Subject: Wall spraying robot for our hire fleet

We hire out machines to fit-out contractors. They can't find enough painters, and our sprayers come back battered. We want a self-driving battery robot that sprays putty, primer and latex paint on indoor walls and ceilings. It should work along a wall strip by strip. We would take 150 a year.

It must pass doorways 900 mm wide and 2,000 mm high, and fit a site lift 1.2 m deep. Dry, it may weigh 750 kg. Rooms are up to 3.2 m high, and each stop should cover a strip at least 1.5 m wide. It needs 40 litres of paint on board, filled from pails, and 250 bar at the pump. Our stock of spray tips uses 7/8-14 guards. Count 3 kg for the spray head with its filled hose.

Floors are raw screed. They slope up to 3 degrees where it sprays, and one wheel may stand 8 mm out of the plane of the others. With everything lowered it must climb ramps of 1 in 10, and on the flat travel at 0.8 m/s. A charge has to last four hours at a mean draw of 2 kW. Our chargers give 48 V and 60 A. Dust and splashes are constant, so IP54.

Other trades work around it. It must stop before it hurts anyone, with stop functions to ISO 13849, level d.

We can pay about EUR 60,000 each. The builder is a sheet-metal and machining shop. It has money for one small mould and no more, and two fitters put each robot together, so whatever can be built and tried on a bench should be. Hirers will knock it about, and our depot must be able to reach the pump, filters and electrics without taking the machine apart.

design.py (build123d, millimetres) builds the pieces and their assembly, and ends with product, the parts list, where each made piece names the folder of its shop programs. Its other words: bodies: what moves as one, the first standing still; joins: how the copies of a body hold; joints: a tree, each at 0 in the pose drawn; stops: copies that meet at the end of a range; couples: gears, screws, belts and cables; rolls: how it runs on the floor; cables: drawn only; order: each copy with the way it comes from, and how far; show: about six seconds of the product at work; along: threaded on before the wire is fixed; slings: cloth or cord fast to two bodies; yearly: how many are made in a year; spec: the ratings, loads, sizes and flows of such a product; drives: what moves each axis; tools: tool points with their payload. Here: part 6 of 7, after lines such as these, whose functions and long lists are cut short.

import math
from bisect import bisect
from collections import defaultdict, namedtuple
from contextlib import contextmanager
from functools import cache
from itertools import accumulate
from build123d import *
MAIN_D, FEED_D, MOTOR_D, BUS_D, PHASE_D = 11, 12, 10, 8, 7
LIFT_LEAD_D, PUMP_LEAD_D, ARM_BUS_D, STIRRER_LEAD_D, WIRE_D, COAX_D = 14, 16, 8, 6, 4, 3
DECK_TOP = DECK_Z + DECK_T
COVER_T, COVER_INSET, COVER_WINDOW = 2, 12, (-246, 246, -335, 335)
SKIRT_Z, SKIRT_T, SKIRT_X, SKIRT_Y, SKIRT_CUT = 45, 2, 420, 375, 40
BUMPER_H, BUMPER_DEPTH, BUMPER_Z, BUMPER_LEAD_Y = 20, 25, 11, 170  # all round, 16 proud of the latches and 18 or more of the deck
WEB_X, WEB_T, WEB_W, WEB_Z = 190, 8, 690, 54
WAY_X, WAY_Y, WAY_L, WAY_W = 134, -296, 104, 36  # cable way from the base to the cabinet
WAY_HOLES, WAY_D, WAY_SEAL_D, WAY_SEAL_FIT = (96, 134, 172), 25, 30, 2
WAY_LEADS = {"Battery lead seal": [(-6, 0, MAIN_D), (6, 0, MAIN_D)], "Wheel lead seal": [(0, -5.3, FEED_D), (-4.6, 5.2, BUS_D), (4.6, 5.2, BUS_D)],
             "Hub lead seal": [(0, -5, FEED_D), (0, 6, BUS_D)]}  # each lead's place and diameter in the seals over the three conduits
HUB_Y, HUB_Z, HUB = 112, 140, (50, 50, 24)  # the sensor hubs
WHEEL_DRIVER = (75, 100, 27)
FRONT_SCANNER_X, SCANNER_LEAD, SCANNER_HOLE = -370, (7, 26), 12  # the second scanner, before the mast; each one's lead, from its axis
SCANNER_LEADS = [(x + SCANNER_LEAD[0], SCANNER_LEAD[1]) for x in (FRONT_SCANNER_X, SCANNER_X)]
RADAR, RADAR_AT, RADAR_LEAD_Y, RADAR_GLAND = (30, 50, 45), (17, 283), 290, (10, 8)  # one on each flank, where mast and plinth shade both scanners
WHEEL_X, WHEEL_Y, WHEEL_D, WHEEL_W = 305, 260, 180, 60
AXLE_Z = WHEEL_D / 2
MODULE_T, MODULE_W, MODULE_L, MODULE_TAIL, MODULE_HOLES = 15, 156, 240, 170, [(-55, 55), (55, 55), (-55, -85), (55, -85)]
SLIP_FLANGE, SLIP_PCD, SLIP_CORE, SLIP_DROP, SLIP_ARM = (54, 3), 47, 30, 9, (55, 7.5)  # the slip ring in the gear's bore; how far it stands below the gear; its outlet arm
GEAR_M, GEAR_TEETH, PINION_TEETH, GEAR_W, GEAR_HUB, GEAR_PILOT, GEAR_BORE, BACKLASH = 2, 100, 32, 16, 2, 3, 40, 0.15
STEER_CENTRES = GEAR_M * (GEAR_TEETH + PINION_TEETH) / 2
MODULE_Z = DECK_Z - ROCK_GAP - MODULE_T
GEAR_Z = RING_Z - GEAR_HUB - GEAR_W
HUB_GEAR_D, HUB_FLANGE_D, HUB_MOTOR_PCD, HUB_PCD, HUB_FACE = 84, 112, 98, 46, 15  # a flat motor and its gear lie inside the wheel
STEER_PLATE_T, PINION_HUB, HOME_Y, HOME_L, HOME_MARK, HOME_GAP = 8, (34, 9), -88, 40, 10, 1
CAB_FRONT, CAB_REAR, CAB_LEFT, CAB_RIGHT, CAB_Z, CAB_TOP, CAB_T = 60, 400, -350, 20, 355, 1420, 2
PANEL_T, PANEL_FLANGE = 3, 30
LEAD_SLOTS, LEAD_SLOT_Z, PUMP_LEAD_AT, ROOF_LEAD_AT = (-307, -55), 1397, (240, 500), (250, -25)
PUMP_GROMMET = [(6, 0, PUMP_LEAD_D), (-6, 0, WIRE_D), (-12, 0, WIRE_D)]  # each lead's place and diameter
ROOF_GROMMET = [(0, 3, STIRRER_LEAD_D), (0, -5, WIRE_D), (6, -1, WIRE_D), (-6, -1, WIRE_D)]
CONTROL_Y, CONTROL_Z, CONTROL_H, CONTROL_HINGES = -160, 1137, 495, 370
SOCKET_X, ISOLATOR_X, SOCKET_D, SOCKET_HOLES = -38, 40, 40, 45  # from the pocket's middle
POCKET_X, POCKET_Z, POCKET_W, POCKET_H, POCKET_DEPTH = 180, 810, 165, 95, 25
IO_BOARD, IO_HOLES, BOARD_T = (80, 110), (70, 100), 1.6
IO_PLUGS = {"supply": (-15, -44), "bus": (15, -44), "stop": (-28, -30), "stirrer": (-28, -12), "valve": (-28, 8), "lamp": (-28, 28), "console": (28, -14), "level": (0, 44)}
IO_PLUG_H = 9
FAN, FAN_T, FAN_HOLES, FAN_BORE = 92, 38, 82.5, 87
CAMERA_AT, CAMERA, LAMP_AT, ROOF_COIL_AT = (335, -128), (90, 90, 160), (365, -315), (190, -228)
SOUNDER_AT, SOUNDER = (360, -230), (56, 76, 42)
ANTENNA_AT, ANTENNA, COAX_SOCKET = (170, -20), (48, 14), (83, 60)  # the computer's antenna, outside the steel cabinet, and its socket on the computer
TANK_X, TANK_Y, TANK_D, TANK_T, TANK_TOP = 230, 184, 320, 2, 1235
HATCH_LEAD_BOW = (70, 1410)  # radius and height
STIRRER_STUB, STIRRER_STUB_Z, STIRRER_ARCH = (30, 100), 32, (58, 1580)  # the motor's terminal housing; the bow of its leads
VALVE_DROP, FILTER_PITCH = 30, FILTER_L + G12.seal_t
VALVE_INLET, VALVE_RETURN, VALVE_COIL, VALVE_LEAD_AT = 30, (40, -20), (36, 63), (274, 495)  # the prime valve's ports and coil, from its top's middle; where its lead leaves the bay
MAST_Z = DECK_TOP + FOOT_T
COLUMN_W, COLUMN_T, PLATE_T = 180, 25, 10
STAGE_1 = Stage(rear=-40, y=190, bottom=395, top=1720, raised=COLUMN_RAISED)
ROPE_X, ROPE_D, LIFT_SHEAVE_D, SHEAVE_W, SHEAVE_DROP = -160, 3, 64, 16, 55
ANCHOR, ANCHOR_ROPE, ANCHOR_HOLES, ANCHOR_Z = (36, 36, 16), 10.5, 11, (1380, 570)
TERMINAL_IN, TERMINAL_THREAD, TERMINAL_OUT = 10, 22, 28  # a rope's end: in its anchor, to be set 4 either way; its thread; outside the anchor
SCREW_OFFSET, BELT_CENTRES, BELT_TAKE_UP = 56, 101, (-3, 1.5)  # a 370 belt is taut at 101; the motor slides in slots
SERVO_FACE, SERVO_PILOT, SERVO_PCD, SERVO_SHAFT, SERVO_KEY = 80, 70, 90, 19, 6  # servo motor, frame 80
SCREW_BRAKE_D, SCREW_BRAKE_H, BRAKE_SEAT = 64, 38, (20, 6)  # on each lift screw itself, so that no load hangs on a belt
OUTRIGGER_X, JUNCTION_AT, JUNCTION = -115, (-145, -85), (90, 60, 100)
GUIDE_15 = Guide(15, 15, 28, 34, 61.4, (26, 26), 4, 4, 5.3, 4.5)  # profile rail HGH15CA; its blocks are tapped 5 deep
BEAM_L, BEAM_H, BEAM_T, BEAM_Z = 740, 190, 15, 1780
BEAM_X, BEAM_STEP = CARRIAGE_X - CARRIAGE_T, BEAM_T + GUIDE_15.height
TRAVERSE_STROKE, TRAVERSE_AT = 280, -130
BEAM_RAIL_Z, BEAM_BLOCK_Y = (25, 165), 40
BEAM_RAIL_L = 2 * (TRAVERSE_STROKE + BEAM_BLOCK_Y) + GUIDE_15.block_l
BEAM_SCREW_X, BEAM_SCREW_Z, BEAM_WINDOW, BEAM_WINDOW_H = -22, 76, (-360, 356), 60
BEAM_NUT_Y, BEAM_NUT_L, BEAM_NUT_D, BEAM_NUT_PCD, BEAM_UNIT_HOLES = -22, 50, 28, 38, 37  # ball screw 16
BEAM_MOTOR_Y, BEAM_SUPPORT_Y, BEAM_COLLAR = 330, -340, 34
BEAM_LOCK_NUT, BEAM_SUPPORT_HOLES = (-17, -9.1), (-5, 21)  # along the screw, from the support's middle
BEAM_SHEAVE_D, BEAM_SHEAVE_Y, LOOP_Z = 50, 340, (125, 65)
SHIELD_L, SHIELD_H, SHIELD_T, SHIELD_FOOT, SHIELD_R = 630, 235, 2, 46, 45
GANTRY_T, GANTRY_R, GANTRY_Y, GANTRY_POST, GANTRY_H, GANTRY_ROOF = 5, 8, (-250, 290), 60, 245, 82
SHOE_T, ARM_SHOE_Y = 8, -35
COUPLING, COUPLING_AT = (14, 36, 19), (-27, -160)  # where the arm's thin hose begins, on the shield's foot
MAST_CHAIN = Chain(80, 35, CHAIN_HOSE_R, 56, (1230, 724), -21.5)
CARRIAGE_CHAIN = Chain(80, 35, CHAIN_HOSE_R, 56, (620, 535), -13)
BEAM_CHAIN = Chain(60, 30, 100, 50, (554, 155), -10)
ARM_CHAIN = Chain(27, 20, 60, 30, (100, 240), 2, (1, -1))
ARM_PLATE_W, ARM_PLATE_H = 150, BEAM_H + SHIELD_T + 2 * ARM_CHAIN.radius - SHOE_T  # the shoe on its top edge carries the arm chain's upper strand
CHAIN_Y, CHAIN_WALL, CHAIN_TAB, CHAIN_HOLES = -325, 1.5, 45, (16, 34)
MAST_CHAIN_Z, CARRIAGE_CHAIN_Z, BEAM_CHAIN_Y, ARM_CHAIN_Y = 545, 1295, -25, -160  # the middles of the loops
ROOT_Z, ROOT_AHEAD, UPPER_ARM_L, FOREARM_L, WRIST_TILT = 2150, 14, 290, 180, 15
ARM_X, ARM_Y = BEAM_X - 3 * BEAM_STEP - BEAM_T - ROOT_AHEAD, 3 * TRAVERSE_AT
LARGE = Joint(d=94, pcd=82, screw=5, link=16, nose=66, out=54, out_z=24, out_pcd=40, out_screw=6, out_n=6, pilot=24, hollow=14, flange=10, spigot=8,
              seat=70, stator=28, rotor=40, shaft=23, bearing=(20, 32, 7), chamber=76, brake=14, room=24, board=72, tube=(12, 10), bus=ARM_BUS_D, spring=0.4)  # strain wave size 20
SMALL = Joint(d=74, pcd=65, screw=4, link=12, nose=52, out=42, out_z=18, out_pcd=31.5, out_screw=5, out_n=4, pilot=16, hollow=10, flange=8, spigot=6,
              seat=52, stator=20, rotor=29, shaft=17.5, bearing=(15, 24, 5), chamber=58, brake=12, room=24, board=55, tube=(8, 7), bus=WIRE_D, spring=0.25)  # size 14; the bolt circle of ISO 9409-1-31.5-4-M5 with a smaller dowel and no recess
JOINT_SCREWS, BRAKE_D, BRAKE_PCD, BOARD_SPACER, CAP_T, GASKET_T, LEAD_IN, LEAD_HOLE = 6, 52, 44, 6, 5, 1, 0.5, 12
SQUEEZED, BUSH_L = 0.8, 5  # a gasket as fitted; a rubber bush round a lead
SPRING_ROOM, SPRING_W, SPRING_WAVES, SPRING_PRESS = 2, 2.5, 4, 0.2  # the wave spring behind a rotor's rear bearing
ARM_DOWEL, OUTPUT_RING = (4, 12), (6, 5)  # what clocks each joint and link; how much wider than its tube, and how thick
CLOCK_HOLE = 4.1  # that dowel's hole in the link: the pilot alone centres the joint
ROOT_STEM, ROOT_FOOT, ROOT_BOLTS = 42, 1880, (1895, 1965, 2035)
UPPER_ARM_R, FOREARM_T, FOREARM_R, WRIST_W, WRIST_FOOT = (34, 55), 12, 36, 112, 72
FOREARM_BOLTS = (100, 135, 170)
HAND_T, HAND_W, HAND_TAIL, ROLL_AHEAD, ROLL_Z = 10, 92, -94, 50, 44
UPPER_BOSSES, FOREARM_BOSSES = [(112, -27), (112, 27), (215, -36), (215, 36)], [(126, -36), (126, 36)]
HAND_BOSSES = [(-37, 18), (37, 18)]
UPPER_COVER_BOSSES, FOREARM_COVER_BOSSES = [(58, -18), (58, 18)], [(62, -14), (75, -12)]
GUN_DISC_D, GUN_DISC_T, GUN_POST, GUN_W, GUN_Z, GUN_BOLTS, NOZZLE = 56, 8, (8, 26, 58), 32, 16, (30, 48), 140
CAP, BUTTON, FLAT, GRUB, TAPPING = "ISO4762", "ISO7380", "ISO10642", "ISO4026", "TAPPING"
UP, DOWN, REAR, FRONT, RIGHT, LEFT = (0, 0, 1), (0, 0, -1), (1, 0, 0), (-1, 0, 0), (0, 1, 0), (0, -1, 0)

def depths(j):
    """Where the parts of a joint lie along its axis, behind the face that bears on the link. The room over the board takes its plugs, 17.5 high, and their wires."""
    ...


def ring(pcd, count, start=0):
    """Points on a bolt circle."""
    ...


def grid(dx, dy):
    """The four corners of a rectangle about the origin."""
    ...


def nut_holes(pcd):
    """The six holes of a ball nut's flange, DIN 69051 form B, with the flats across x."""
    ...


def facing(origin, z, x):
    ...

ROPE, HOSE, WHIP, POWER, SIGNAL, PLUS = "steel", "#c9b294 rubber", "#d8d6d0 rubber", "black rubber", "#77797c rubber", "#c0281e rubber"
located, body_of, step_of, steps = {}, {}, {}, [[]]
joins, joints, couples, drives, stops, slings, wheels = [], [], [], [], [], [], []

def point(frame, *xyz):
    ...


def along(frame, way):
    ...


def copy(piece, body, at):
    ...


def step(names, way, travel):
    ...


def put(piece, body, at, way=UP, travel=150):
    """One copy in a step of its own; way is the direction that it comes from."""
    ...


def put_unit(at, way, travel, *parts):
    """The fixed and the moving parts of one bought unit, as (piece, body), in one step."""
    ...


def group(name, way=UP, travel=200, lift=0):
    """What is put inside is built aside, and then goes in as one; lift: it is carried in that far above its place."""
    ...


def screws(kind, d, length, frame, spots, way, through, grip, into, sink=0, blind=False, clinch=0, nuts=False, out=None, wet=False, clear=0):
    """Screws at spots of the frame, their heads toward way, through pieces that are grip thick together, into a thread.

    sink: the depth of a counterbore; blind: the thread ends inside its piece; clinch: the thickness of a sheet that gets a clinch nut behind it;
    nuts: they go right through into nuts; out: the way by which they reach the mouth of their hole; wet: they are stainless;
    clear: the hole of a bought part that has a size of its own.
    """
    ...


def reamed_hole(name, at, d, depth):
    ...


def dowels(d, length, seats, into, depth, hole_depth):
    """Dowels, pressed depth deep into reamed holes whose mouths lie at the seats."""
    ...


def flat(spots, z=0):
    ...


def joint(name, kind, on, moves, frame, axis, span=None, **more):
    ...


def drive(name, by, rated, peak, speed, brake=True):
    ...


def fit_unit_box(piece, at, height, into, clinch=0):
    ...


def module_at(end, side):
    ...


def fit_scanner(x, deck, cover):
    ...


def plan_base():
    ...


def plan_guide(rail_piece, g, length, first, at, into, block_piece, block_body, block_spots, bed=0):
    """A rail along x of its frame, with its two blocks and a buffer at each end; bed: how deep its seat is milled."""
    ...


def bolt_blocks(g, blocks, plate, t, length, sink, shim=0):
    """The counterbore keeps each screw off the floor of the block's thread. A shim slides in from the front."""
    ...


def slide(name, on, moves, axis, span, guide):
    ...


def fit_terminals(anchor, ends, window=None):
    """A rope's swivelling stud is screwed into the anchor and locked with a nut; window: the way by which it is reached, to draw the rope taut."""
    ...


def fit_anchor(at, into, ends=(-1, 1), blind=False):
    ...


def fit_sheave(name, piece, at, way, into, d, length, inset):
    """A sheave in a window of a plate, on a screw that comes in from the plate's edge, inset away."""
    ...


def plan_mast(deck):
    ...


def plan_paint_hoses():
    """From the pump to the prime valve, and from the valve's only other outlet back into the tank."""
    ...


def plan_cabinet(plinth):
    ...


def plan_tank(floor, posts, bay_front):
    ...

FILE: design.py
def plan_traverse(carriage):
    names = ("carriage", "middle beam", "outer beam", "arm plate")
    frames = [Pos(BEAM_X - k * BEAM_STEP, k * TRAVERSE_AT, BEAM_Z) for k in range(4)]
    screw_at = frames[0] * facing((BEAM_SCREW_X, 0, BEAM_SCREW_Z), RIGHT, REAR)
    nut_at, motor_at, support_at = (screw_at * Pos(0, 0, y) for y in (TRAVERSE_AT + BEAM_NUT_Y + BEAM_NUT_L / 2, BEAM_MOTOR_Y, BEAM_SUPPORT_Y))
    with group("fixed beam", FRONT, 260):
        fixed = plate = put("Fixed beam", "carriage", frames[0])
        with group("traverse screw", REAR, 70):
            screw = put("Beam screw", "traverse screw", screw_at)
            steps[-1][-1]["put"].append(nut := copy("Beam nut", "middle beam", nut_at))
            bracket = put("Beam nut bracket", "middle beam", nut_at, LEFT, 260)
            screws(CAP, 5, 20, nut_at, flat(nut_holes(BEAM_NUT_PCD), 10), UP, [nut], 10, bracket, blind=True)
            motor, hollow = put_unit(motor_at, RIGHT, 60, ("Beam motor", "carriage"), ("Beam motor sleeve", "traverse screw"))
            screws(GRUB, 4, 5, motor_at, [(0, -10, 4 - BEAM_COLLAR)], LEFT, [], 0, hollow)
            support, _ = put_unit(support_at, LEFT, 40, ("Beam support", "carriage"), ("Beam support sleeve", "traverse screw"))
        screws(CAP, 5, 20, motor_at, [(8 - BEAM_SCREW_X, y, z) for y, z in grid(2 * BEAM_UNIT_HOLES, 40)], REAR, [motor], 8, plate)
        screws(FLAT, 5, 16, support_at, [(4 - BEAM_SCREW_X, side * BEAM_UNIT_HOLES, z) for side in (-1, 1) for z in BEAM_SUPPORT_HOLES], REAR, [support], 4, plate)
        top = frames[0] * Pos(0, 0, BEAM_H)
        gantry = put("Chain gantry", "carriage", top, REAR, 120)
        spots = [(GANTRY_T, y + way * GANTRY_POST * k / 4, -42) for y, way in zip(GANTRY_Y, (1, -1)) for k in (1, 3)]
        screws(BUTTON, 6, 16, top, spots, REAR, [gantry], GANTRY_T, plate)
    spots = [(-BEAM_T, side * y, z) for side in (-1, 1) for y, z in ((90, BEAM_RAIL_Z[0]), (90, LOOP_Z[0]), (25, BEAM_RAIL_Z[1]))]
    screws(CAP, 8, 20, frames[0], spots, FRONT, [plate], BEAM_T, carriage, sink=9)
    front_face = lambda k, z: frames[k] * facing((-BEAM_T, 0, z), FRONT, RIGHT)
    rear_anchors = {2: LOOP_Z[0], 3: LOOP_Z[1]}
    for k, piece in enumerate(("Middle beam", "Outer beam", "Arm plate"), 1):
        body = names[k]
        guides = [plan_guide("Beam rail", GUIDE_15, BEAM_RAIL_L, 50, front_face(k - 1, z), plate, "Beam block", body, [TRAVERSE_AT + side * BEAM_BLOCK_Y for side in (-1, 1)]) for z in BEAM_RAIL_Z]
        if k < 3:
            fit_anchor(front_face(k - 1, LOOP_Z[k - 1]), plate)
        if k == 3:
            at = frames[2] * Pos(7, 0, BEAM_H)
            shield = put("Shield", "outer beam", at, FRONT, 80)
            screws(BUTTON, 5, 12, at, [(-5 - BEAM_T / 2, y, SHIELD_T) for y in (-220, -90, 90, 220)], UP, [shield], SHIELD_T, plate, blind=True)  # their heads stand behind the arm chain
            fit_unit_box("Hose coupling", at * Pos(*COUPLING_AT, SHIELD_T), COUPLING[1], shield, SHIELD_T)
            at = at * Pos(20, 26 - BEAM_L / 2, SHIELD_T)
            beam_shoe = put("Beam chain shoe", "outer beam", at, UP, 20)
            screws(BUTTON, 5, 20, at, [(-27 - BEAM_T / 2, y, SHOE_T) for y in (-14, 14)], UP, [beam_shoe, shield], SHOE_T + SHIELD_T, plate, blind=True)
        with group(body, FRONT, 120):
            plate = put(piece, body, frames[k])
            if k in rear_anchors:
                anchor = fit_anchor(frames[k] * facing((0, 0, rear_anchors[k]), REAR, RIGHT), plate, ())
            for side in (-1, 1) if k < 3 else ():
                z, way = LOOP_Z[k - 1], (UP, DOWN)[k - 1]
                at = frames[k] * facing((-BEAM_T / 2, side * BEAM_SHEAVE_Y, z), way, REAR)
                fit_sheave(f"{body} {'left' if side < 0 else 'right'} sheave", "Beam sheave", at, (0, side, 0), plate, 6, 90, min(LOOP_Z))
            if k == 3:
                root = put("Root bracket", body, ROOT, FRONT, 30)
                screws(CAP, 8, 20, frames[3], [(0, 0, z - BEAM_Z) for z in ROOT_BOLTS], REAR, [plate], BEAM_T, root, sink=9, blind=True)
                at = frames[3] * Pos(7, ARM_SHOE_Y, ARM_PLATE_H)
                arm_shoe = put("Arm chain shoe", body, at, REAR, 50)
                screws(BUTTON, 5, 16, at, [(-7 - BEAM_T / 2, y, SHOE_T) for y in (-15, 15)], UP, [arm_shoe], SHOE_T, plate, blind=True)
        bolt_blocks(GUIDE_15, guides[0][0] + guides[1][0], plate, BEAM_T, 14, 5.3)
        if k in rear_anchors:
            fit_terminals(anchor, (-1, 1), [-BEAM_STEP, 0, 0])
        if k == 1:
            screws(CAP, 5, 16, nut_at, [(-BEAM_STEP - BEAM_T - BEAM_SCREW_X, y, z - 35) for y, z in grid(38, 14)], FRONT, [plate], BEAM_T, bracket, sink=5.5, blind=True)
        slide("traverse" if k == 1 else body, names[k - 1], body, RIGHT, (-TRAVERSE_STROKE - TRAVERSE_AT, TRAVERSE_STROKE - TRAVERSE_AT), guides[0])
    joint("traverse screw", "hinge", "carriage", "traverse screw", motor_at, UP)
    couples.append({"follows": "traverse screw", "drive": "traverse", "ratio": -36, "between": [screw, nut], "unit": True})
    couples.extend({"follows": body, "drive": "traverse", "ratio": 1, "cable": True} for body in names[2:])
    drive("traverse", (motor, hollow), 1300, 3300, 250)  # at the middle beam: the arm gets a third of the force and three times the speed
    return root, fixed, gantry, shield, beam_shoe, arm_shoe


def fit_joint(name, size, j, at, output_at, link, moves, span, rated, peak, speed, lead_bush="Large lead bush"):
    """Builds one joint aside and screws it to its link; returns its output flange."""
    on, spins, z, front, rear = body_of[link], f"{name} rotor", depths(j), along(at, UP), along(at, DOWN)
    part = lambda word: f"{size} {word}"
    with group(f"{name} joint", rear, 60):
        housing = put(part("joint housing"), on, at)
        put(part("wave spring"), on, at * Pos(0, 0, z.bearing - SPRING_ROOM), front, 70)  # the rear bearing floats on it, and the front one locates the rotor
        _, inner = put_unit(at * Pos(0, 0, z.bearing), front, 70, (part("rotor bearing"), on), (part("rotor bearing inner"), spins))
        windings = put(part("stator"), on, at, front, 60)
        with group(f"{name} rotor", front, 90):
            shaft = put(part("rotor shaft"), spins, at)
            magnets, wave = put(part("rotor"), spins, at, front, 50), put(part("wave generator"), spins, at, front, 20)
            front_outer, front_inner = put_unit(at, front, 20, (part("rotor bearing"), moves), (part("rotor bearing inner"), spins))
        disc = put(part("brake disc"), spins, at, rear, 50)
        magnet = put(part("brake"), on, at, rear, 50)
        encoder = put(part("encoder ring"), spins, at, rear, 30)
        step([copy("Board spacer", on, at * Pos(x, y, z.board)) for x, y in ring(BRAKE_PCD, 3, 60)], rear, 30)
        board = put(part("joint board"), on, at * Pos(0, 0, z.board) * Rot(180, 0, 0), rear, 30)
        screws(CAP, 3, 30 if j is LARGE else 25, at, flat(ring(BRAKE_PCD, 3, 60), z.board - BOARD_T), DOWN, [board, magnet], BOARD_T + BOARD_SPACER + j.brake, housing)
        with group(f"{name} gear", front, 30):
            spline, cup = put_unit(at, front, 30, (part("circular spline"), on), (part("flexspline"), moves))
            dowels(*ARM_DOWEL, [at * Pos(*ring(j.pcd, 1, 180 / JOINT_SCREWS)[0], 0)], spline, ARM_DOWEL[1] / 2, ARM_DOWEL[1] / 2 + 1)
            dowels(*ARM_DOWEL, [output_at * Pos(j.out_pcd / 2, 0, 0)], cup, ARM_DOWEL[1] / 2, ARM_DOWEL[1] / 2 + 1)
        guard = put(part("guard tube"), moves, at, rear, 120)
        output = put(part("output ring"), moves, at, rear, 30)
        gasket = put(part("joint gasket"), on, at * Pos(0, 0, z.end - GASKET_T), rear, 10)
        cap = put(part("joint cap"), on, at * Pos(0, 0, z.end - SQUEEZED), rear, 10)
        screws(BUTTON, 3, 12, at, flat(ring((j.d + j.chamber) / 2, 4, 45), z.end - SQUEEZED - CAP_T), DOWN, [cap, gasket], CAP_T + SQUEEZED, housing, blind=True)
        mouth = at * facing((j.chamber / 2, 0, z.lead), REAR, UP)
        joins.append([put(lead_bush, on, mouth, along(mouth, UP), 12), housing, "press"])
        joins.append([put(part("shaft bush"), moves, at * Pos(0, 0, j.out_z - BUSH_L), front, 15), cup, "press"])
    reamed_hole(link, at * Pos(*ring(j.pcd, 1, 180 / JOINT_SCREWS)[0], j.link), CLOCK_HOLE, j.link + 1)
    screws(CAP, j.screw, 35 if j is LARGE else 30, at, flat(ring(j.pcd, JOINT_SCREWS), j.link), UP, [link, spline], j.link + j.flange, housing, blind=True)
    joins.extend([[inner, shaft, "press"], [front_outer, cup, "glue"], [front_inner, shaft, "press"], [windings, housing, "glue"], [magnets, shaft, "glue"],
                  [wave, shaft, "press"], [disc, shaft, "glue"], [encoder, shaft, "glue"], [guard, cup, "glue"], [output, guard, "glue"]])
    joint(name, "hinge", on, moves, at, UP, span)
    joint(spins, "hinge", on, spins, at * Pos(0, 0, z.bearing), UP)
    couples.append({"follows": spins, "drive": name, "ratio": -100, "between": [wave, cup], "unit": True})
    drive(name, (windings, magnets), rated, peak, speed)
    return cup


def fit_link(piece, body, at, j, cup, t, length, sink=0):
    link = put(piece, body, at, along(at, UP), 30)
    reamed_hole(link, at * Pos(j.out_pcd / 2, 0, t), CLOCK_HOLE, t + 1)
    screws(CAP, j.out_screw, length, at, flat(ring(j.out_pcd, j.out_n, 180 / j.out_n), t), UP, [link], t, cup, sink=sink)
    return link


def fit_shell(piece, at, link, t, bosses):
    cover = put(piece, body_of[link], at * Rot(180, 0, 0), along(at, DOWN), 120)
    screws(TAPPING, 3.5, 25, at, flat(bosses, t), UP, [link], t, cover)


def fit_cover(piece, at, link, t, bosses):
    cover = put(piece, body_of[link], at * Pos(0, 0, t), along(at, UP), 40)
    screws(TAPPING, 3.5, 25, at, flat(bosses), DOWN, [link], t, cover)


ROOT = facing((ARM_X, ARM_Y - LARGE.link / 2, ROOT_Z), RIGHT, UP)
UPPER = ROOT * Pos(0, 0, LARGE.out_z)
ELBOW = UPPER * Pos(UPPER_ARM_L, 0, 0)
FOREARM = ELBOW * Pos(0, 0, LARGE.out_z)
MOUNT = FOREARM * facing((0, 10, -WRIST_W / 2), LEFT, REAR)
WRIST = MOUNT * Pos(FOREARM_L, 0, 0)

HAND = WRIST * Pos(0, 0, SMALL.out_z) * Rot(0, 0, -WRIST_TILT)
ROLL = HAND * facing((ROLL_Z, 0, ROLL_AHEAD), REAR, UP)
GUN = ROLL * Pos(0, 0, SMALL.out_z)


def plan_arm(root):
    back = Rot(0, 0, 180)  # each joint's lead hole looks toward the base
    # 61 Nm is the motor's 0.8 Nm through 100:1, under the gear's mean limit of 64
    cup = fit_joint("root", "Large", LARGE, ROOT * back, UPPER, root, "upper arm", (-140, 25), 61, 107, 120)
    upper = fit_link("Upper arm", "upper arm", UPPER, LARGE, cup, LARGE.link, 25)
    cup = fit_joint("elbow", "Large", LARGE, ELBOW * back, FOREARM, upper, "forearm", (-120, 120), 61, 107, 120)
    fit_shell("Upper arm shell", UPPER, upper, LARGE.link, UPPER_BOSSES)
    fit_cover("Upper arm cover", UPPER, upper, LARGE.link, UPPER_COVER_BOSSES)
    forearm = fit_link("Forearm", "forearm", FOREARM, LARGE, cup, FOREARM_T, 20)
    with group("wrist and gun", along(FOREARM, DOWN), 150):
        mount = put("Wrist mount", "forearm", MOUNT)
        cup = fit_joint("wrist", "Small", SMALL, WRIST * back, HAND, mount, "hand", (WRIST_TILT - 120, WRIST_TILT + 120), 10, 36, 180)
        fit_shell("Forearm shell", MOUNT, mount, SMALL.link, FOREARM_BOSSES)
        hand = fit_link("Hand plate", "hand", HAND, SMALL, cup, HAND_T, 12, 5.5)
        with group("roll unit", along(ROLL, UP), 150):
            top = put("Roll mount", "hand", ROLL)
            cup = fit_joint("gun roll", "Small", SMALL, ROLL * back, GUN, top, "gun", (-90, 90), 10, 36, 180, "Small lead bush")
        screws(CAP, 4, 20, ROLL, [(HAND_T / 2 - ROLL_AHEAD, y, SMALL.link) for y in (-34, 34)], UP, [top], SMALL.link, hand, blind=True)
        cover = put("Hand shell", "hand", HAND * Pos(0, 0, HAND_T), along(ROLL, DOWN), 150)
        screws(TAPPING, 3.5, 25, ROLL, [(z - ROLL_AHEAD, y, SMALL.link) for y, z in HAND_BOSSES], UP, [top], SMALL.link, cover)
        bracket = fit_link("Gun bracket", "gun", GUN, SMALL, cup, GUN_DISC_T, 16)
        gun = put("Spray gun", "gun", GUN, along(GUN, REAR), 60)
        screws(CAP, 5, 16, GUN, [(-GUN_W / 2 - GUN_POST[0], 0, z) for z in GUN_BOLTS], FRONT, [bracket], GUN_POST[0], gun)
    screws(CAP, 5, 25, FOREARM, [(x, 10 - SMALL.link / 2, FOREARM_T) for x in FOREARM_BOLTS], UP, [forearm], FOREARM_T, mount, blind=True)
    fit_cover("Forearm cover", FOREARM, forearm, FOREARM_T, FOREARM_COVER_BOSSES)
    return gun


ChainEnd = namedtuple("ChainEnd", "into screw clinch over t", defaults=(0, (), 0))  # over, t: what lies between the chain and the thread


def hang_chain(piece, c, at, d, *ends):
    chain = copy(piece, body_of[ends[0].into], at)
    steps[-1].append({"put": [chain], "in_place": "threaded"})  # laid in link by link
    for way, length, tab, end in zip((-1, 1), c.lengths, c.tabs, ends):
        x = way * (c.radius + tab * (c.height / 2 - CHAIN_WALL))
        screws(BUTTON, d, end.screw, at, [(x, 0, length + z) for z in CHAIN_HOLES], (-way * tab, 0, 0), [chain, *end.over], CHAIN_WALL + end.t, end.into, clinch=end.clinch)
    slings.append([chain, *(body_of[end.into] for end in ends)])  # a drag chain rolls on its loop, at half the travel of its end
    return at


deck, plinth = plan_base()
cabinet_floor, tank_posts, bay_front, front_panel = plan_cabinet(plinth)
plan_tank(cabinet_floor, tank_posts, bay_front)
carriage_plate, outrigger = plan_mast(deck)
plan_paint_hoses()
fit_scanner(FRONT_SCANNER_X, deck, "Front deck cover-1")
root_bracket, fixed_beam, gantry, shield, beam_shoe, arm_shoe = plan_traverse(carriage_plate)
span = lambda c: c.radius + c.height / 2
CHAIN_1 = hang_chain("Mast chain", MAST_CHAIN, Pos(CAB_FRONT - span(MAST_CHAIN), CHAIN_Y, MAST_CHAIN_Z), 5, ChainEnd(outrigger, 10), ChainEnd(front_panel, 8, PANEL_T))
CHAIN_2 = hang_chain("Carriage chain", CARRIAGE_CHAIN, Pos(OUTRIGGER_X - span(CARRIAGE_CHAIN), CHAIN_Y, CARRIAGE_CHAIN_Z), 5,
                     ChainEnd(fixed_beam, 16, over=[gantry], t=GANTRY_T), ChainEnd(outrigger, 10))
SHIELD_TOP = BEAM_Z + BEAM_H + SHIELD_T
CHAIN_3 = hang_chain("Beam chain", BEAM_CHAIN, facing((BEAM_X - 45, BEAM_CHAIN_Y, SHIELD_TOP + SHOE_T + span(BEAM_CHAIN)), LEFT, UP), 5,
                     ChainEnd(beam_shoe, 8), ChainEnd(gantry, 10, GANTRY_T))
CHAIN_4 = hang_chain("Arm chain", ARM_CHAIN, facing((ARM_X + 47, ARM_CHAIN_Y, SHIELD_TOP + span(ARM_CHAIN)), LEFT, UP), 4, ChainEnd(shield, 6, SHIELD_T), ChainEnd(arm_shoe, 8))
spray_gun = plan_arm(root_bracket)  # after the arm chain, whose upper screws lie under the root joint


# ================================================================ ropes, hoses and cables
# 48 V: battery, 173 Ah, through the 125 A fuse, the isolator and two contactors in series to terminal block 1 (35 mm2). The precharge unit bridges the second
#   contactor until the drives' capacitors are full; the brake chopper on the block holds the rail under 57 V, whether the battery takes current back or not.
#   The block's fused ways: pump drive 80 A (16 mm2), each lift drive 40 A and the traverse's 20 A (6 mm2), each pair of wheel drivers 40 A (6 mm2; they draw 25 A),
#   the arm 15 A (1.5 mm2; it draws 13 A, on two contacts a pole).
# The charging socket joins behind the isolator through its own 63 A fuse; its pilot contact opens the safety relay.
# 24 V: converter, 20 A, fed through a 15 A fuse ahead of the contactors, to terminal block 2. It feeds computer, safety relay, IO board, four fans, camera, sounder,
#   inclinometer and stirrer (10 A fuse, 1 mm2), and through the two sensor hubs the scanners and radars. The joint boards chop 48 V for the brakes and the gun.
# The gun's coil hangs on a power transistor of the roll joint's board, by a 3 A plug and 2 x 0.34 mm2: 24 V and 1.3 A for 0.1 s lift the needle, and 12 V hold it.
# A servo motor's cable that lies still carries its phases, brake and encoder: lifts 4 mm2 for 25 A, steering 1 mm2 for 5 A; a wheel's phases, 1.5 mm2
#   for 10 A, have a cable to themselves. A lift's drive also opens the brake on its screw. The drives and joint boards hang on one CAN bus from the computer,
#   which has 120 ohm at each end: in the last wheel driver, and in a plug in the roll joint's onward socket.
# The drag chains carry screened chain cables, rated to flex at 7.5 diameters and tied to both end brackets. The carriage motor has three single cores, 4 mm2 for 25 A,
#   as far as the junction box; the traverse motor has 3 x 1.5 mm2 for 10 A; each has a second cable for brakes (2 x 0.5 mm2) and encoder (2 x 2 x 0.14 mm2).
# The computer's Wi-Fi leaves the steel cabinet by a coaxial lead to the antenna on the roof.
# Each arm joint reads its rotor optically and its output magnetically and absolutely, so that it knows its angle after any loss of power.
# A wheel's phases, brake and encoder pass the steering axis through a slip ring, so that no lead is twisted.
# The IO board switches prime valve, lamp and the stirrer's run input, and reads the buttons, the level sensor and the state of the stop contactors.
# Stop button, hatch switch, inclinometer and, through the hubs, the bumpers and the inner fields of scanners and radars lie in both channels of the safety relay.
#   Its instant outputs start the safe stop of the lift, traverse, pump and wheel drives, the wheels at 1.6 m/s2, and drop two stop contactors in series, whose 20 A poles take
#   the supply from the arm (13 A; its brakes close), the stirrer (8 A at most) and the prime valve, which lets the pressure go into the tank. It tells the computer over
#   the bus. 0.7 s later its delayed outputs drop the main contactors, and the other brakes close. It reads each contactor back, and doesn't reset if one has welded.
# The relay reads the four wheels' encoders, and stops the robot if a wheel passes 0.2 m/s, which stops within the bumper's stroke, while the mast switch doesn't see the
#   lowered stage or anything is in the outer field of a scanner or radar. The inclinometer trips at 4.4 degrees; on a ramp the relay passes over it, as long as the
#   mast switch sees the lowered stage.
# Supply and bus cores that share a way are drawn as one cable, to one of its terminals; contacts are pushed into their plugs after a cable is threaded
cables = []
WORLD = Location()


def lead(d, finish, *route):
    """A cable by its corners. A name changes the body that carries it, and a number the radius of its bends; two bends share a leg that is short."""
    body, radius, corners, through = "frame", 3.5 * d, [], []
    for item in route:
        if isinstance(item, str):
            body = item
        elif isinstance(item, (int, float)):
            radius = item
        else:
            corners.append((body, Vector(*item), radius))
    legs = [b[1] - a[1] for a, b in zip(corners, corners[1:])]
    backs = [0, *(radius * math.tan(math.radians(a.get_angle(b)) / 2) for a, b, (_, _, radius) in zip(legs, legs[1:], corners[1:])), 0]
    shares = [1, *(leg.length / max(a + b, leg.length) for leg, a, b in zip(legs, backs, backs[1:])), 1]
    for k, (body, at, _) in enumerate(corners):
        back = backs[k] * min(shares[k:k + 2])
        for way, reach in ((legs[max(k - 1, 0)].normalized(), -back), (legs[min(k, len(legs) - 1)].normalized(), back)):
            spot = point(WORLD, *(at + way * reach))
            if not through or math.dist(spot, through[-1][1]) > 0.5:
                through.append([body, spot, along(WORLD, way)])
    cables.append({"d": d, "finish": finish, "through": through})


def on(name, *xyz):
    return point(located[name], *xyz)


def plug(name, x, y, z, reach):
    """The last two corners of a cable that comes at a unit on the mounting plate from the plane x = reach."""
    at = on(name, x, y, z)
    return [(reach, *at[1:]), at]


def patch(d, finish, reach, first, second):
    lead(d, finish, *plug(*first, reach)[::-1], *plug(*second, reach))


def way_spots(piece):
    """Where the leads pass one of the seals in the cabinet's floor."""
    return [(WAY_HOLES[list(WAY_LEADS).index(piece)] + x, WAY_Y + y) for x, y, _ in WAY_LEADS[piece]]


def riser(x, y, *unit, reach):
    """From a unit on the mounting plate down, clear of the fans, to a conduit in the plinth."""
    return [*plug(*unit, reach)[::-1], (reach, -235, 470), (x, y, 395)]


def in_chain(at, c, side, first, loop, last, back=False):
    """The corners of a cable's way through a drag chain, from its +x strand to the other."""
    (a, b), r = c.lengths, c.radius
    spots = [point(at, r, side, b), point(at, r, side, -r), point(at, -r, side, -r), point(at, -r, side, a)][::-1 if back else 1]
    return [first, spots[0], loop, r, spots[1], spots[2], last, spots[3]]


def wire_ropes():
    stud = ANCHOR[0] / 2 + TERMINAL_OUT
    for side in (-1, 1):
        y, z, r = side * (STAGE_1.y - COLUMN_T / 2), STAGE_1.top - SHEAVE_DROP, LIFT_SHEAVE_D / 2
        lead(ROPE_D, ROPE, (ROPE_X, y + side * r, ANCHOR_Z[0] + stud), "outer stage", r, (ROPE_X, y + side * r, z + r), (ROPE_X, y - side * r, z + r),
             "inner stage", (ROPE_X, y - side * r, ANCHOR_Z[1] + stud))
        for k, (first, middle, last) in enumerate((("carriage", "middle beam", "outer beam"), ("middle beam", "outer beam", "arm plate")), 1):
            x, z, r = BEAM_X - k * BEAM_STEP - BEAM_T / 2, BEAM_Z + LOOP_Z[k - 1], BEAM_SHEAVE_D / 2
            end = k * TRAVERSE_AT + side * (BEAM_SHEAVE_Y + r)
            lead(ROPE_D, ROPE, first, (x + r, (k - 1) * TRAVERSE_AT + side * stud, z), middle, r, (x + r, end, z), (x - r, end, z), last, (x - r, (k + 1) * TRAVERSE_AT + side * stud, z))


def wire_cabinet():
    fuse, relay, block, low, io = "Main fuse-1", "Safety relay-1", "Terminal block-1", "Terminal block-2", "IO board-1"
    isolator = lambda z: [on("Isolator-1", 0, z, -70), on("Isolator-1", 0, z, -26)]
    board = lambda name: (io, *IO_PLUGS[name], IO_PLUG_H)
    for finish, spot, end, reach in zip((PLUS, POWER), way_spots("Battery lead seal"), ((fuse, 0, -28, 34), (block, -30, 14, 52)), (333, 321)):  # the battery's two poles
        lead(MAIN_D, finish, *riser(*spot, *end, reach=reach), (*spot, 144))
    x = POCKET_X + SOCKET_X
    for d, finish, side, reach, end in ((BUS_D, PLUS, -9, 250, ("Charge fuse-1", 0, -18, 34)), (BUS_D, POWER, 9, 265, (block, -21, 14, 52)), (WIRE_D, SIGNAL, 0, 240, (relay, 27, -14, 100))):
        lead(d, finish, (x + side, -299, POCKET_Z), (x + side, -275, POCKET_Z), (x + side, -275, 920 - side), *plug(*end, reach))  # the charging socket's poles and pilot
    patch(BUS_D, PLUS, 200, ("Charge fuse-1", 0, 18, 34), ("Contactor-1", -14, 10, 62))
    lead(MAIN_D, PLUS, *plug(fuse, 0, 28, 34, 290)[::-1], (290, -215, POCKET_Z + 6), *isolator(6))
    lead(MAIN_D, PLUS, *isolator(-6)[::-1], (310, -215, POCKET_Z - 6), *plug("Contactor-1", -14, 0, 71, 310))
    patch(MAIN_D, PLUS, 185, ("Contactor-1", 14, 0, 71), ("Contactor-2", -14, 0, 71))
    patch(MAIN_D, PLUS, 215, ("Contactor-2", 14, 0, 71), (block, -30, -14, 52))
    patch(6, POWER, 175, ("Contactor-2", 0, -12, 62), ("Precharge unit-1", 0, -14, 48))
    patch(WIRE_D, SIGNAL, 204, (relay, 36, -14, 100), ("Precharge unit-1", 0, 14, 48))
    patch(MOTOR_D, POWER, 232, (block, 20, -14, 52), ("Brake chopper-1", 0, -35, 99))
    for k in range(3):
        patch(MOTOR_D, POWER, 240 + 11 * k, (block, 12 * k - 16, -14, 52), (f"Servo drive-{k + 1}", 0, -44, 119))
        patch(WIRE_D, SIGNAL, 222, (f"Servo drive-{k + 1}", 4, -18, 119), (f"Servo drive-{k + 2}", -4, -18, 119) if k < 2 else ("Pump drive-1", 44, -55, 119))
    patch(PUMP_LEAD_D, POWER, 276, (block, 32, -14, 52), ("Pump drive-1", -30, -55, 119))
    patch(WIRE_D, POWER, 250, (block, 30, 14, 52), ("Converter-1", -20, -55, 59))
    lead(WIRE_D, PLUS, on("Contactor-1", -20, 0, 66), on("Branch fuse-1", 0, 0, 66), on("Branch fuse-1", 0, 0, 34))
    patch(WIRE_D, PLUS, 230, ("Branch fuse-1", 0, -18, 34), ("Converter-1", -8, -55, 59))
    patch(BUS_D, SIGNAL, 235, ("Converter-1", 20, -55, 59), (low, 30, -14, 52))
    patch(WIRE_D, SIGNAL, 228, ("Computer-1", -50, -45, 67), ("Servo drive-1", -4, -18, 119))
    patch(WIRE_D, SIGNAL, 175, (low, -30, 14, 52), ("Computer-1", 60, -45, 67))
    patch(WIRE_D, SIGNAL, 210, (low, -18, 14, 52), (relay, 34, 14, 100))
    patch(WIRE_D, SIGNAL, 165, (low, 0, 14, 52), board("supply"))
    patch(WIRE_D, SIGNAL, 170, ("Computer-1", 20, -45, 67), board("bus"))
    patch(WIRE_D, SIGNAL, 202, (relay, 0, 14, 100), ("Computer-1", -38, -45, 67))
    first, second = "Stop contactor-1", "Stop contactor-2"
    patch(ARM_BUS_D, POWER, 226, (block, 16, 14, 52), (first, -11, 20, 62))
    patch(STIRRER_LEAD_D, POWER, 236, (low, -26, -14, 52), (first, 0, 20, 62))
    patch(WIRE_D, SIGNAL, 244, board("stop"), (first, 11, 20, 62))  # the prime valve's loop, out and back
    for x in (-11, 0, 11):
        patch(WIRE_D, POWER, 160, (first, x, -20, 62), (second, x, 20, 62))
    patch(WIRE_D, SIGNAL, 216, (relay, 4, -14, 100), ("Servo drive-1", 0, -10, 119))  # stop and safe torque off, on from drive to drive with the bus
    for k in (1, 2):
        patch(WIRE_D, SIGNAL, 206 + 5 * k, (relay, 20 * k - 24, -14, 100), (f"Contactor-{k}", 0, 20, 62))
        patch(WIRE_D, SIGNAL, 197 + 5 * k, (relay, -30 - 6 * k, -14, 100), (f"Stop contactor-{k}", 15, 0, 62))
    edge = lambda k, x, y: on(f"Fan-{k}", x, y, FAN_T / 2)
    lead(WIRE_D, SIGNAL, *plug(low, -12, -14, 52, 214)[::-1], (214, -285, 1040), (214, -285, 680), edge(3, 0, -110), edge(3, 0, -FAN / 2))
    lead(WIRE_D, SIGNAL, *plug(low, 12, -14, 52, 244)[::-1], edge(2, -70, 0), edge(2, -FAN / 2, 0))
    lead(WIRE_D, SIGNAL, *plug(low, 0, -14, 52, 345)[::-1], edge(1, 0, -130), edge(1, 0, -FAN / 2))
    lead(WIRE_D, SIGNAL, *plug("Computer-1", 0, -45, 67, 250)[::-1], (*CAMERA_AT, 1370), (*CAMERA_AT, CAB_TOP))
    lead(WIRE_D, SIGNAL, *plug("Computer-1", -62, -45, 67, 190)[::-1], (*SOUNDER_AT, 1380), (*SOUNDER_AT, CAB_TOP))
    lead(WIRE_D, SIGNAL, *plug(*board("lamp"), 240)[::-1], (*LAMP_AT, 1360), (*LAMP_AT, CAB_TOP - 24))
    lead(COAX_D, POWER, *plug("Computer-1", *COAX_SOCKET, 67, ANTENNA_AT[0])[::-1], (*ANTENNA_AT, 1350), (*ANTENNA_AT, CAB_TOP - 24))
    hinge = (335, CONTROL_Y - 120, CONTROL_Z)
    lead(BUS_D, SIGNAL, *plug(*board("console"), 260)[::-1], (260, hinge[1], 1060), "control door", (*hinge[:2], 1060), hinge)
    for name in [f"Button-{k + 1}" for k in range(7)] + ["Main switch-1"]:
        lead(2.5, SIGNAL, "control door", hinge, (*hinge[:2], CONTROL_Z + 20), on(name, 0, 0, -42), on(name, 0, 0, -24))
    behind = on("Stop button-1", 0, 0, -56)  # the stop button's lead hangs in a loop beside the console's, and climbs along the door's hinge
    lead(WIRE_D, SIGNAL, *plug(relay, -40, 14, 100, 245)[::-1], (245, hinge[1] - 12, 1030), "control door", (behind[0], hinge[1] - 12, 1030), (behind[0], hinge[1] - 12, behind[2]),
         behind, on("Stop button-1", 0, 0, -24))
    (x, z), coil = PUMP_LEAD_AT, on("Prime valve-1", 20 - VALVE_COIL[1], 0, VALVE_COIL[0] / 2 - VALVE_DROP)
    pump, fan, valve = (x + dx for dx, _, _ in PUMP_GROMMET)
    lead(PUMP_LEAD_D, POWER, *plug("Pump drive-1", 10, -55, 119, 255)[::-1], (pump, -60, z), (pump, 82, z))
    lead(WIRE_D, SIGNAL, *plug(low, 20, -14, 52, fan)[::-1], (fan, -12, z + 120), (fan, -12, z), (fan, 50, z), (fan, 50, 575), (180, 150, 575), (185, edge(4, 0, 0)[1], 575), edge(4, -35, FAN / 2))
    lead(WIRE_D, SIGNAL, *plug(*board("valve"), valve)[::-1], (valve, -12, z + 120), (valve, -12, z), (valve, 55, z), (90, 66, z), (80, *VALVE_LEAD_AT), (coil[0], *VALVE_LEAD_AT),
         (*coil[:2], VALVE_LEAD_AT[1]), coil)
    supply, hatch, sensor, run = ((ROOF_LEAD_AT[0] + x, ROOF_LEAD_AT[1] + y) for x, y, _ in ROOF_GROMMET)
    for d, finish, source, spot, across in ((STIRRER_LEAD_D, POWER, plug(second, 0, -20, 62, 264), supply, 4), (WIRE_D, SIGNAL, plug(*board("stirrer"), 200), run, -4)):
        (reach, bow), level = STIRRER_ARCH, CAB_TOP + 40
        near, far = (on("Stirrer motor-1", across, y, -STIRRER_STUB_Z - STIRRER_STUB[0] / 2 + 0.5) for y in (reach, -reach))
        lead(d, finish, *source[::-1], (*spot, 1360), (*spot, level), (*near[:2], level), reach - 8, (*near[:2], bow), (*far[:2], bow), far)
    lead(WIRE_D, SIGNAL, *plug(*board("level"), 215)[::-1], (*sensor, 1350), (*sensor, 1450), (345, 60, 1450), (345, 60, 1340), on("Level sensor-1", 0, 0, 96), on("Level sensor-1", 0, 0, 56))
    tip, round_ = on("Hatch switch-1", 0, 0, -HOME_L), [(TANK_X + dx, TANK_Y + dy) for angle in (-65, -38, 0, 22) for dx, dy in ring(TANK_D + 18, 1, angle)]
    lead(WIRE_D, POWER, *plug(relay, -14, 18, 100, hatch[0])[::-1], (*hatch, 1340), (*hatch, 1440), (285, hatch[1], 1440), (*round_[0], 1440), HATCH_LEAD_BOW[0], (*round_[1], HATCH_LEAD_BOW[1]),
         (*round_[2], HATCH_LEAD_BOW[1]), 3.5 * WIRE_D, *[(*spot, 1182) for spot in (*round_[2:], tip[:2])], tip)
    y, z = LEAD_SLOTS[1], LEAD_SLOT_Z - 1
    lead(LIFT_LEAD_D, POWER, *plug("Servo drive-3", 0, -64, 119, 280)[::-1], (280, y + 10, z), (-4, y + 10, z), (12, BELT_CENTRES - SERVO_FACE / 2, z))
    brake_ = on("Screw brake-1", -SCREW_BRAKE_D / 2, 0, SCREW_BRAKE_H / 2)
    lead(WIRE_D, SIGNAL, *plug("Servo drive-3", 0, -28, 119, 226)[::-1], (226, y - 5, z), (46, y - 5, z), (46, y - 5, 400), (brake_[0], y - 5, brake_[2]), brake_)
    lead(WIRE_D, SIGNAL, *plug(relay, 19, 18, 100, 205)[::-1], (205, y - 14, z), (30, y - 14, z), (30, -150, z + 40), on("Inclinometer-1", 0, 0, 45), on("Inclinometer-1", 0, 0, 26))
    tip = on("Mast switch-1", 0, 0, -HOME_L - 5)
    lead(WIRE_D, SIGNAL, *plug(relay, -32, 18, 100, 202)[::-1], (202, -289, z), (45, -289, z), (25, -270, z), (-60, -270, z), (tip[0], -250, z - 40), (tip[0], -250, tip[2]), tip)


def wire_base():
    face, z, slot, under = WEB_X + WEB_T + WHEEL_DRIVER[2] + 9, 137, MODULE_Z + MODULE_T - SLIP_ARM[1] / 2, GEAR_Z - 5
    hub = lambda end, y, z: [(end * x, HUB_Y + y, HUB_Z + z) for x in (WEB_X + WEB_T + HUB[2], 250)]
    feed = lambda end: [(end * 215, -200, 166), (end * (face - 3), -130, z), (end * (face - 3), -72, z)]
    safe = lambda end: [(end * 212, -290, 138), (end * 212, -205, 138), (end * (face - 4), -160, z - 17), (end * (face - 4), -62, z - 17)]
    below = lambda end: [(end * 208, -170, 150), (end * 212, -110, 90), (end * 212, HUB_Y - 12, 90), (end * 212, HUB_Y - 12, HUB_Z - HUB[1] / 2)]
    (front_feed, front_stop, rear_stop), (rear_feed, hubs), block, relay = way_spots("Wheel lead seal"), way_spots("Hub lead seal"), "Terminal block-1", "Safety relay-1"
    lead(FEED_D, POWER, *riser(*rear_feed, block, -11, 14, 52, reach=308), (*rear_feed, 245), (rear_feed[0] - 34, -314, 166), (217, -304, 166), *feed(1))
    lead(FEED_D, POWER, *riser(*front_feed, block, 2, 14, 52, reach=295), (*front_feed, 225), (front_feed[0] - 20, -322, 166), (-215, -322, 166), *feed(-1))
    lead(BUS_D, SIGNAL, *riser(*rear_stop, relay, -16, -14, 100, reach=342), (*rear_stop, 138), *safe(1))  # safe stop out and the wheels' encoders back, for each pair of drivers
    lead(BUS_D, SIGNAL, *riser(*front_stop, relay, -26, -14, 100, reach=274), (*front_stop, 245), (front_stop[0], -285, 185), (-100, -285, 185), (-150, -290, 138), *safe(-1))
    lead(BUS_D, SIGNAL, *riser(*hubs, relay, -9, 4, 100, reach=284), (*hubs, 240), (hubs[0] - 24, hubs[1], 150), (208, hubs[1], 150), *below(1))
    x, y, gland = RADAR_AT[0], RADAR_LEAD_Y, MAST_Z - RADAR_GLAND[1]
    lead(6, SIGNAL, (x, y, gland), (x, y, 186), (212, y, 186), (212, HUB_Y + 12, 186), (212, HUB_Y + 12, HUB_Z + HUB[1] / 2))
    lead(6, SIGNAL, (x, -y, gland), (x, -y, 215), (-110, -302, 215), (-160, -302, 150), (-206, -302, 150), *below(-1))
    lead(BUS_D, SIGNAL, *[(end * 208, y, z) for end in (1, -1) for y, z in ((HUB_Y + HUB[0] / 2, 152), (305, 152))[::end]])
    for end, (x, y) in zip((-1, 1), SCANNER_LEADS):
        lead(FEED_D, POWER, (end * (face - 3), -12, z), (end * (face - 3), 12, z))
        lead(BUS_D, SIGNAL, (end * (face - 4), -22, z - 17), (end * (face - 4), 22, z - 17))
        lead(6, SIGNAL, *hub(end, 0, 12), (end * 250, 75, HUB_Z + 12), (x, 75, HUB_Z + 12), (x, y, 175), (x, y, DECK_TOP + COVER_T))
        for side in (-1, 1):
            at, steer = module_at(end, side), f"{'front' if end < 0 else 'rear'} {'left' if side < 0 else 'right'} steering"
            spot, held = lambda x, y, z: (end * x, side * y, z), "frame" if end < 0 else "rear axle"
            for d, finish, start, rise, across in ((PHASE_D, POWER, 27, 274, 2.3), (WIRE_D, SIGNAL, 38, 264, -3.5)):  # to the slip ring, and on from it
                own = lambda y, z: point(at, end * side * across, y, z)
                lead(d, finish, spot(face, start, z), spot(rise, start, z), spot(rise, start, slot), held, spot(WHEEL_X + across, 66, slot), own(-SLIP_ARM[0], slot))
                lead(d, finish, steer, 3 * PHASE_D, own(0.5 - GEAR_BORE / 2, under), own(-73, under), own(-73, AXLE_Z + HUB_GEAR_D / 2))
            lead(BUS_D, POWER, spot(face, 52, z), held, spot(WHEEL_X, 52, z), spot(WHEEL_X, WHEEL_Y - STEER_CENTRES - 28, z))
            lead(WIRE_D, SIGNAL, spot(face, 66, z), spot(255, 66, z), held, spot(255, 160, z), point(at, 0, HOME_Y, z), point(at, 0, HOME_Y, GEAR_Z - HOME_GAP - HOME_L))
            lead(WIRE_D, SIGNAL, *hub(end, 8 * side, -10), (end * 250, side * 22, HUB_Z - 16), spot(300, 22, HUB_Z - 16), spot(385, 60, 100), spot(395, BUMPER_LEAD_Y, SKIRT_Z + BUMPER_Z), spot(SKIRT_X, BUMPER_LEAD_Y, SKIRT_Z + BUMPER_Z))
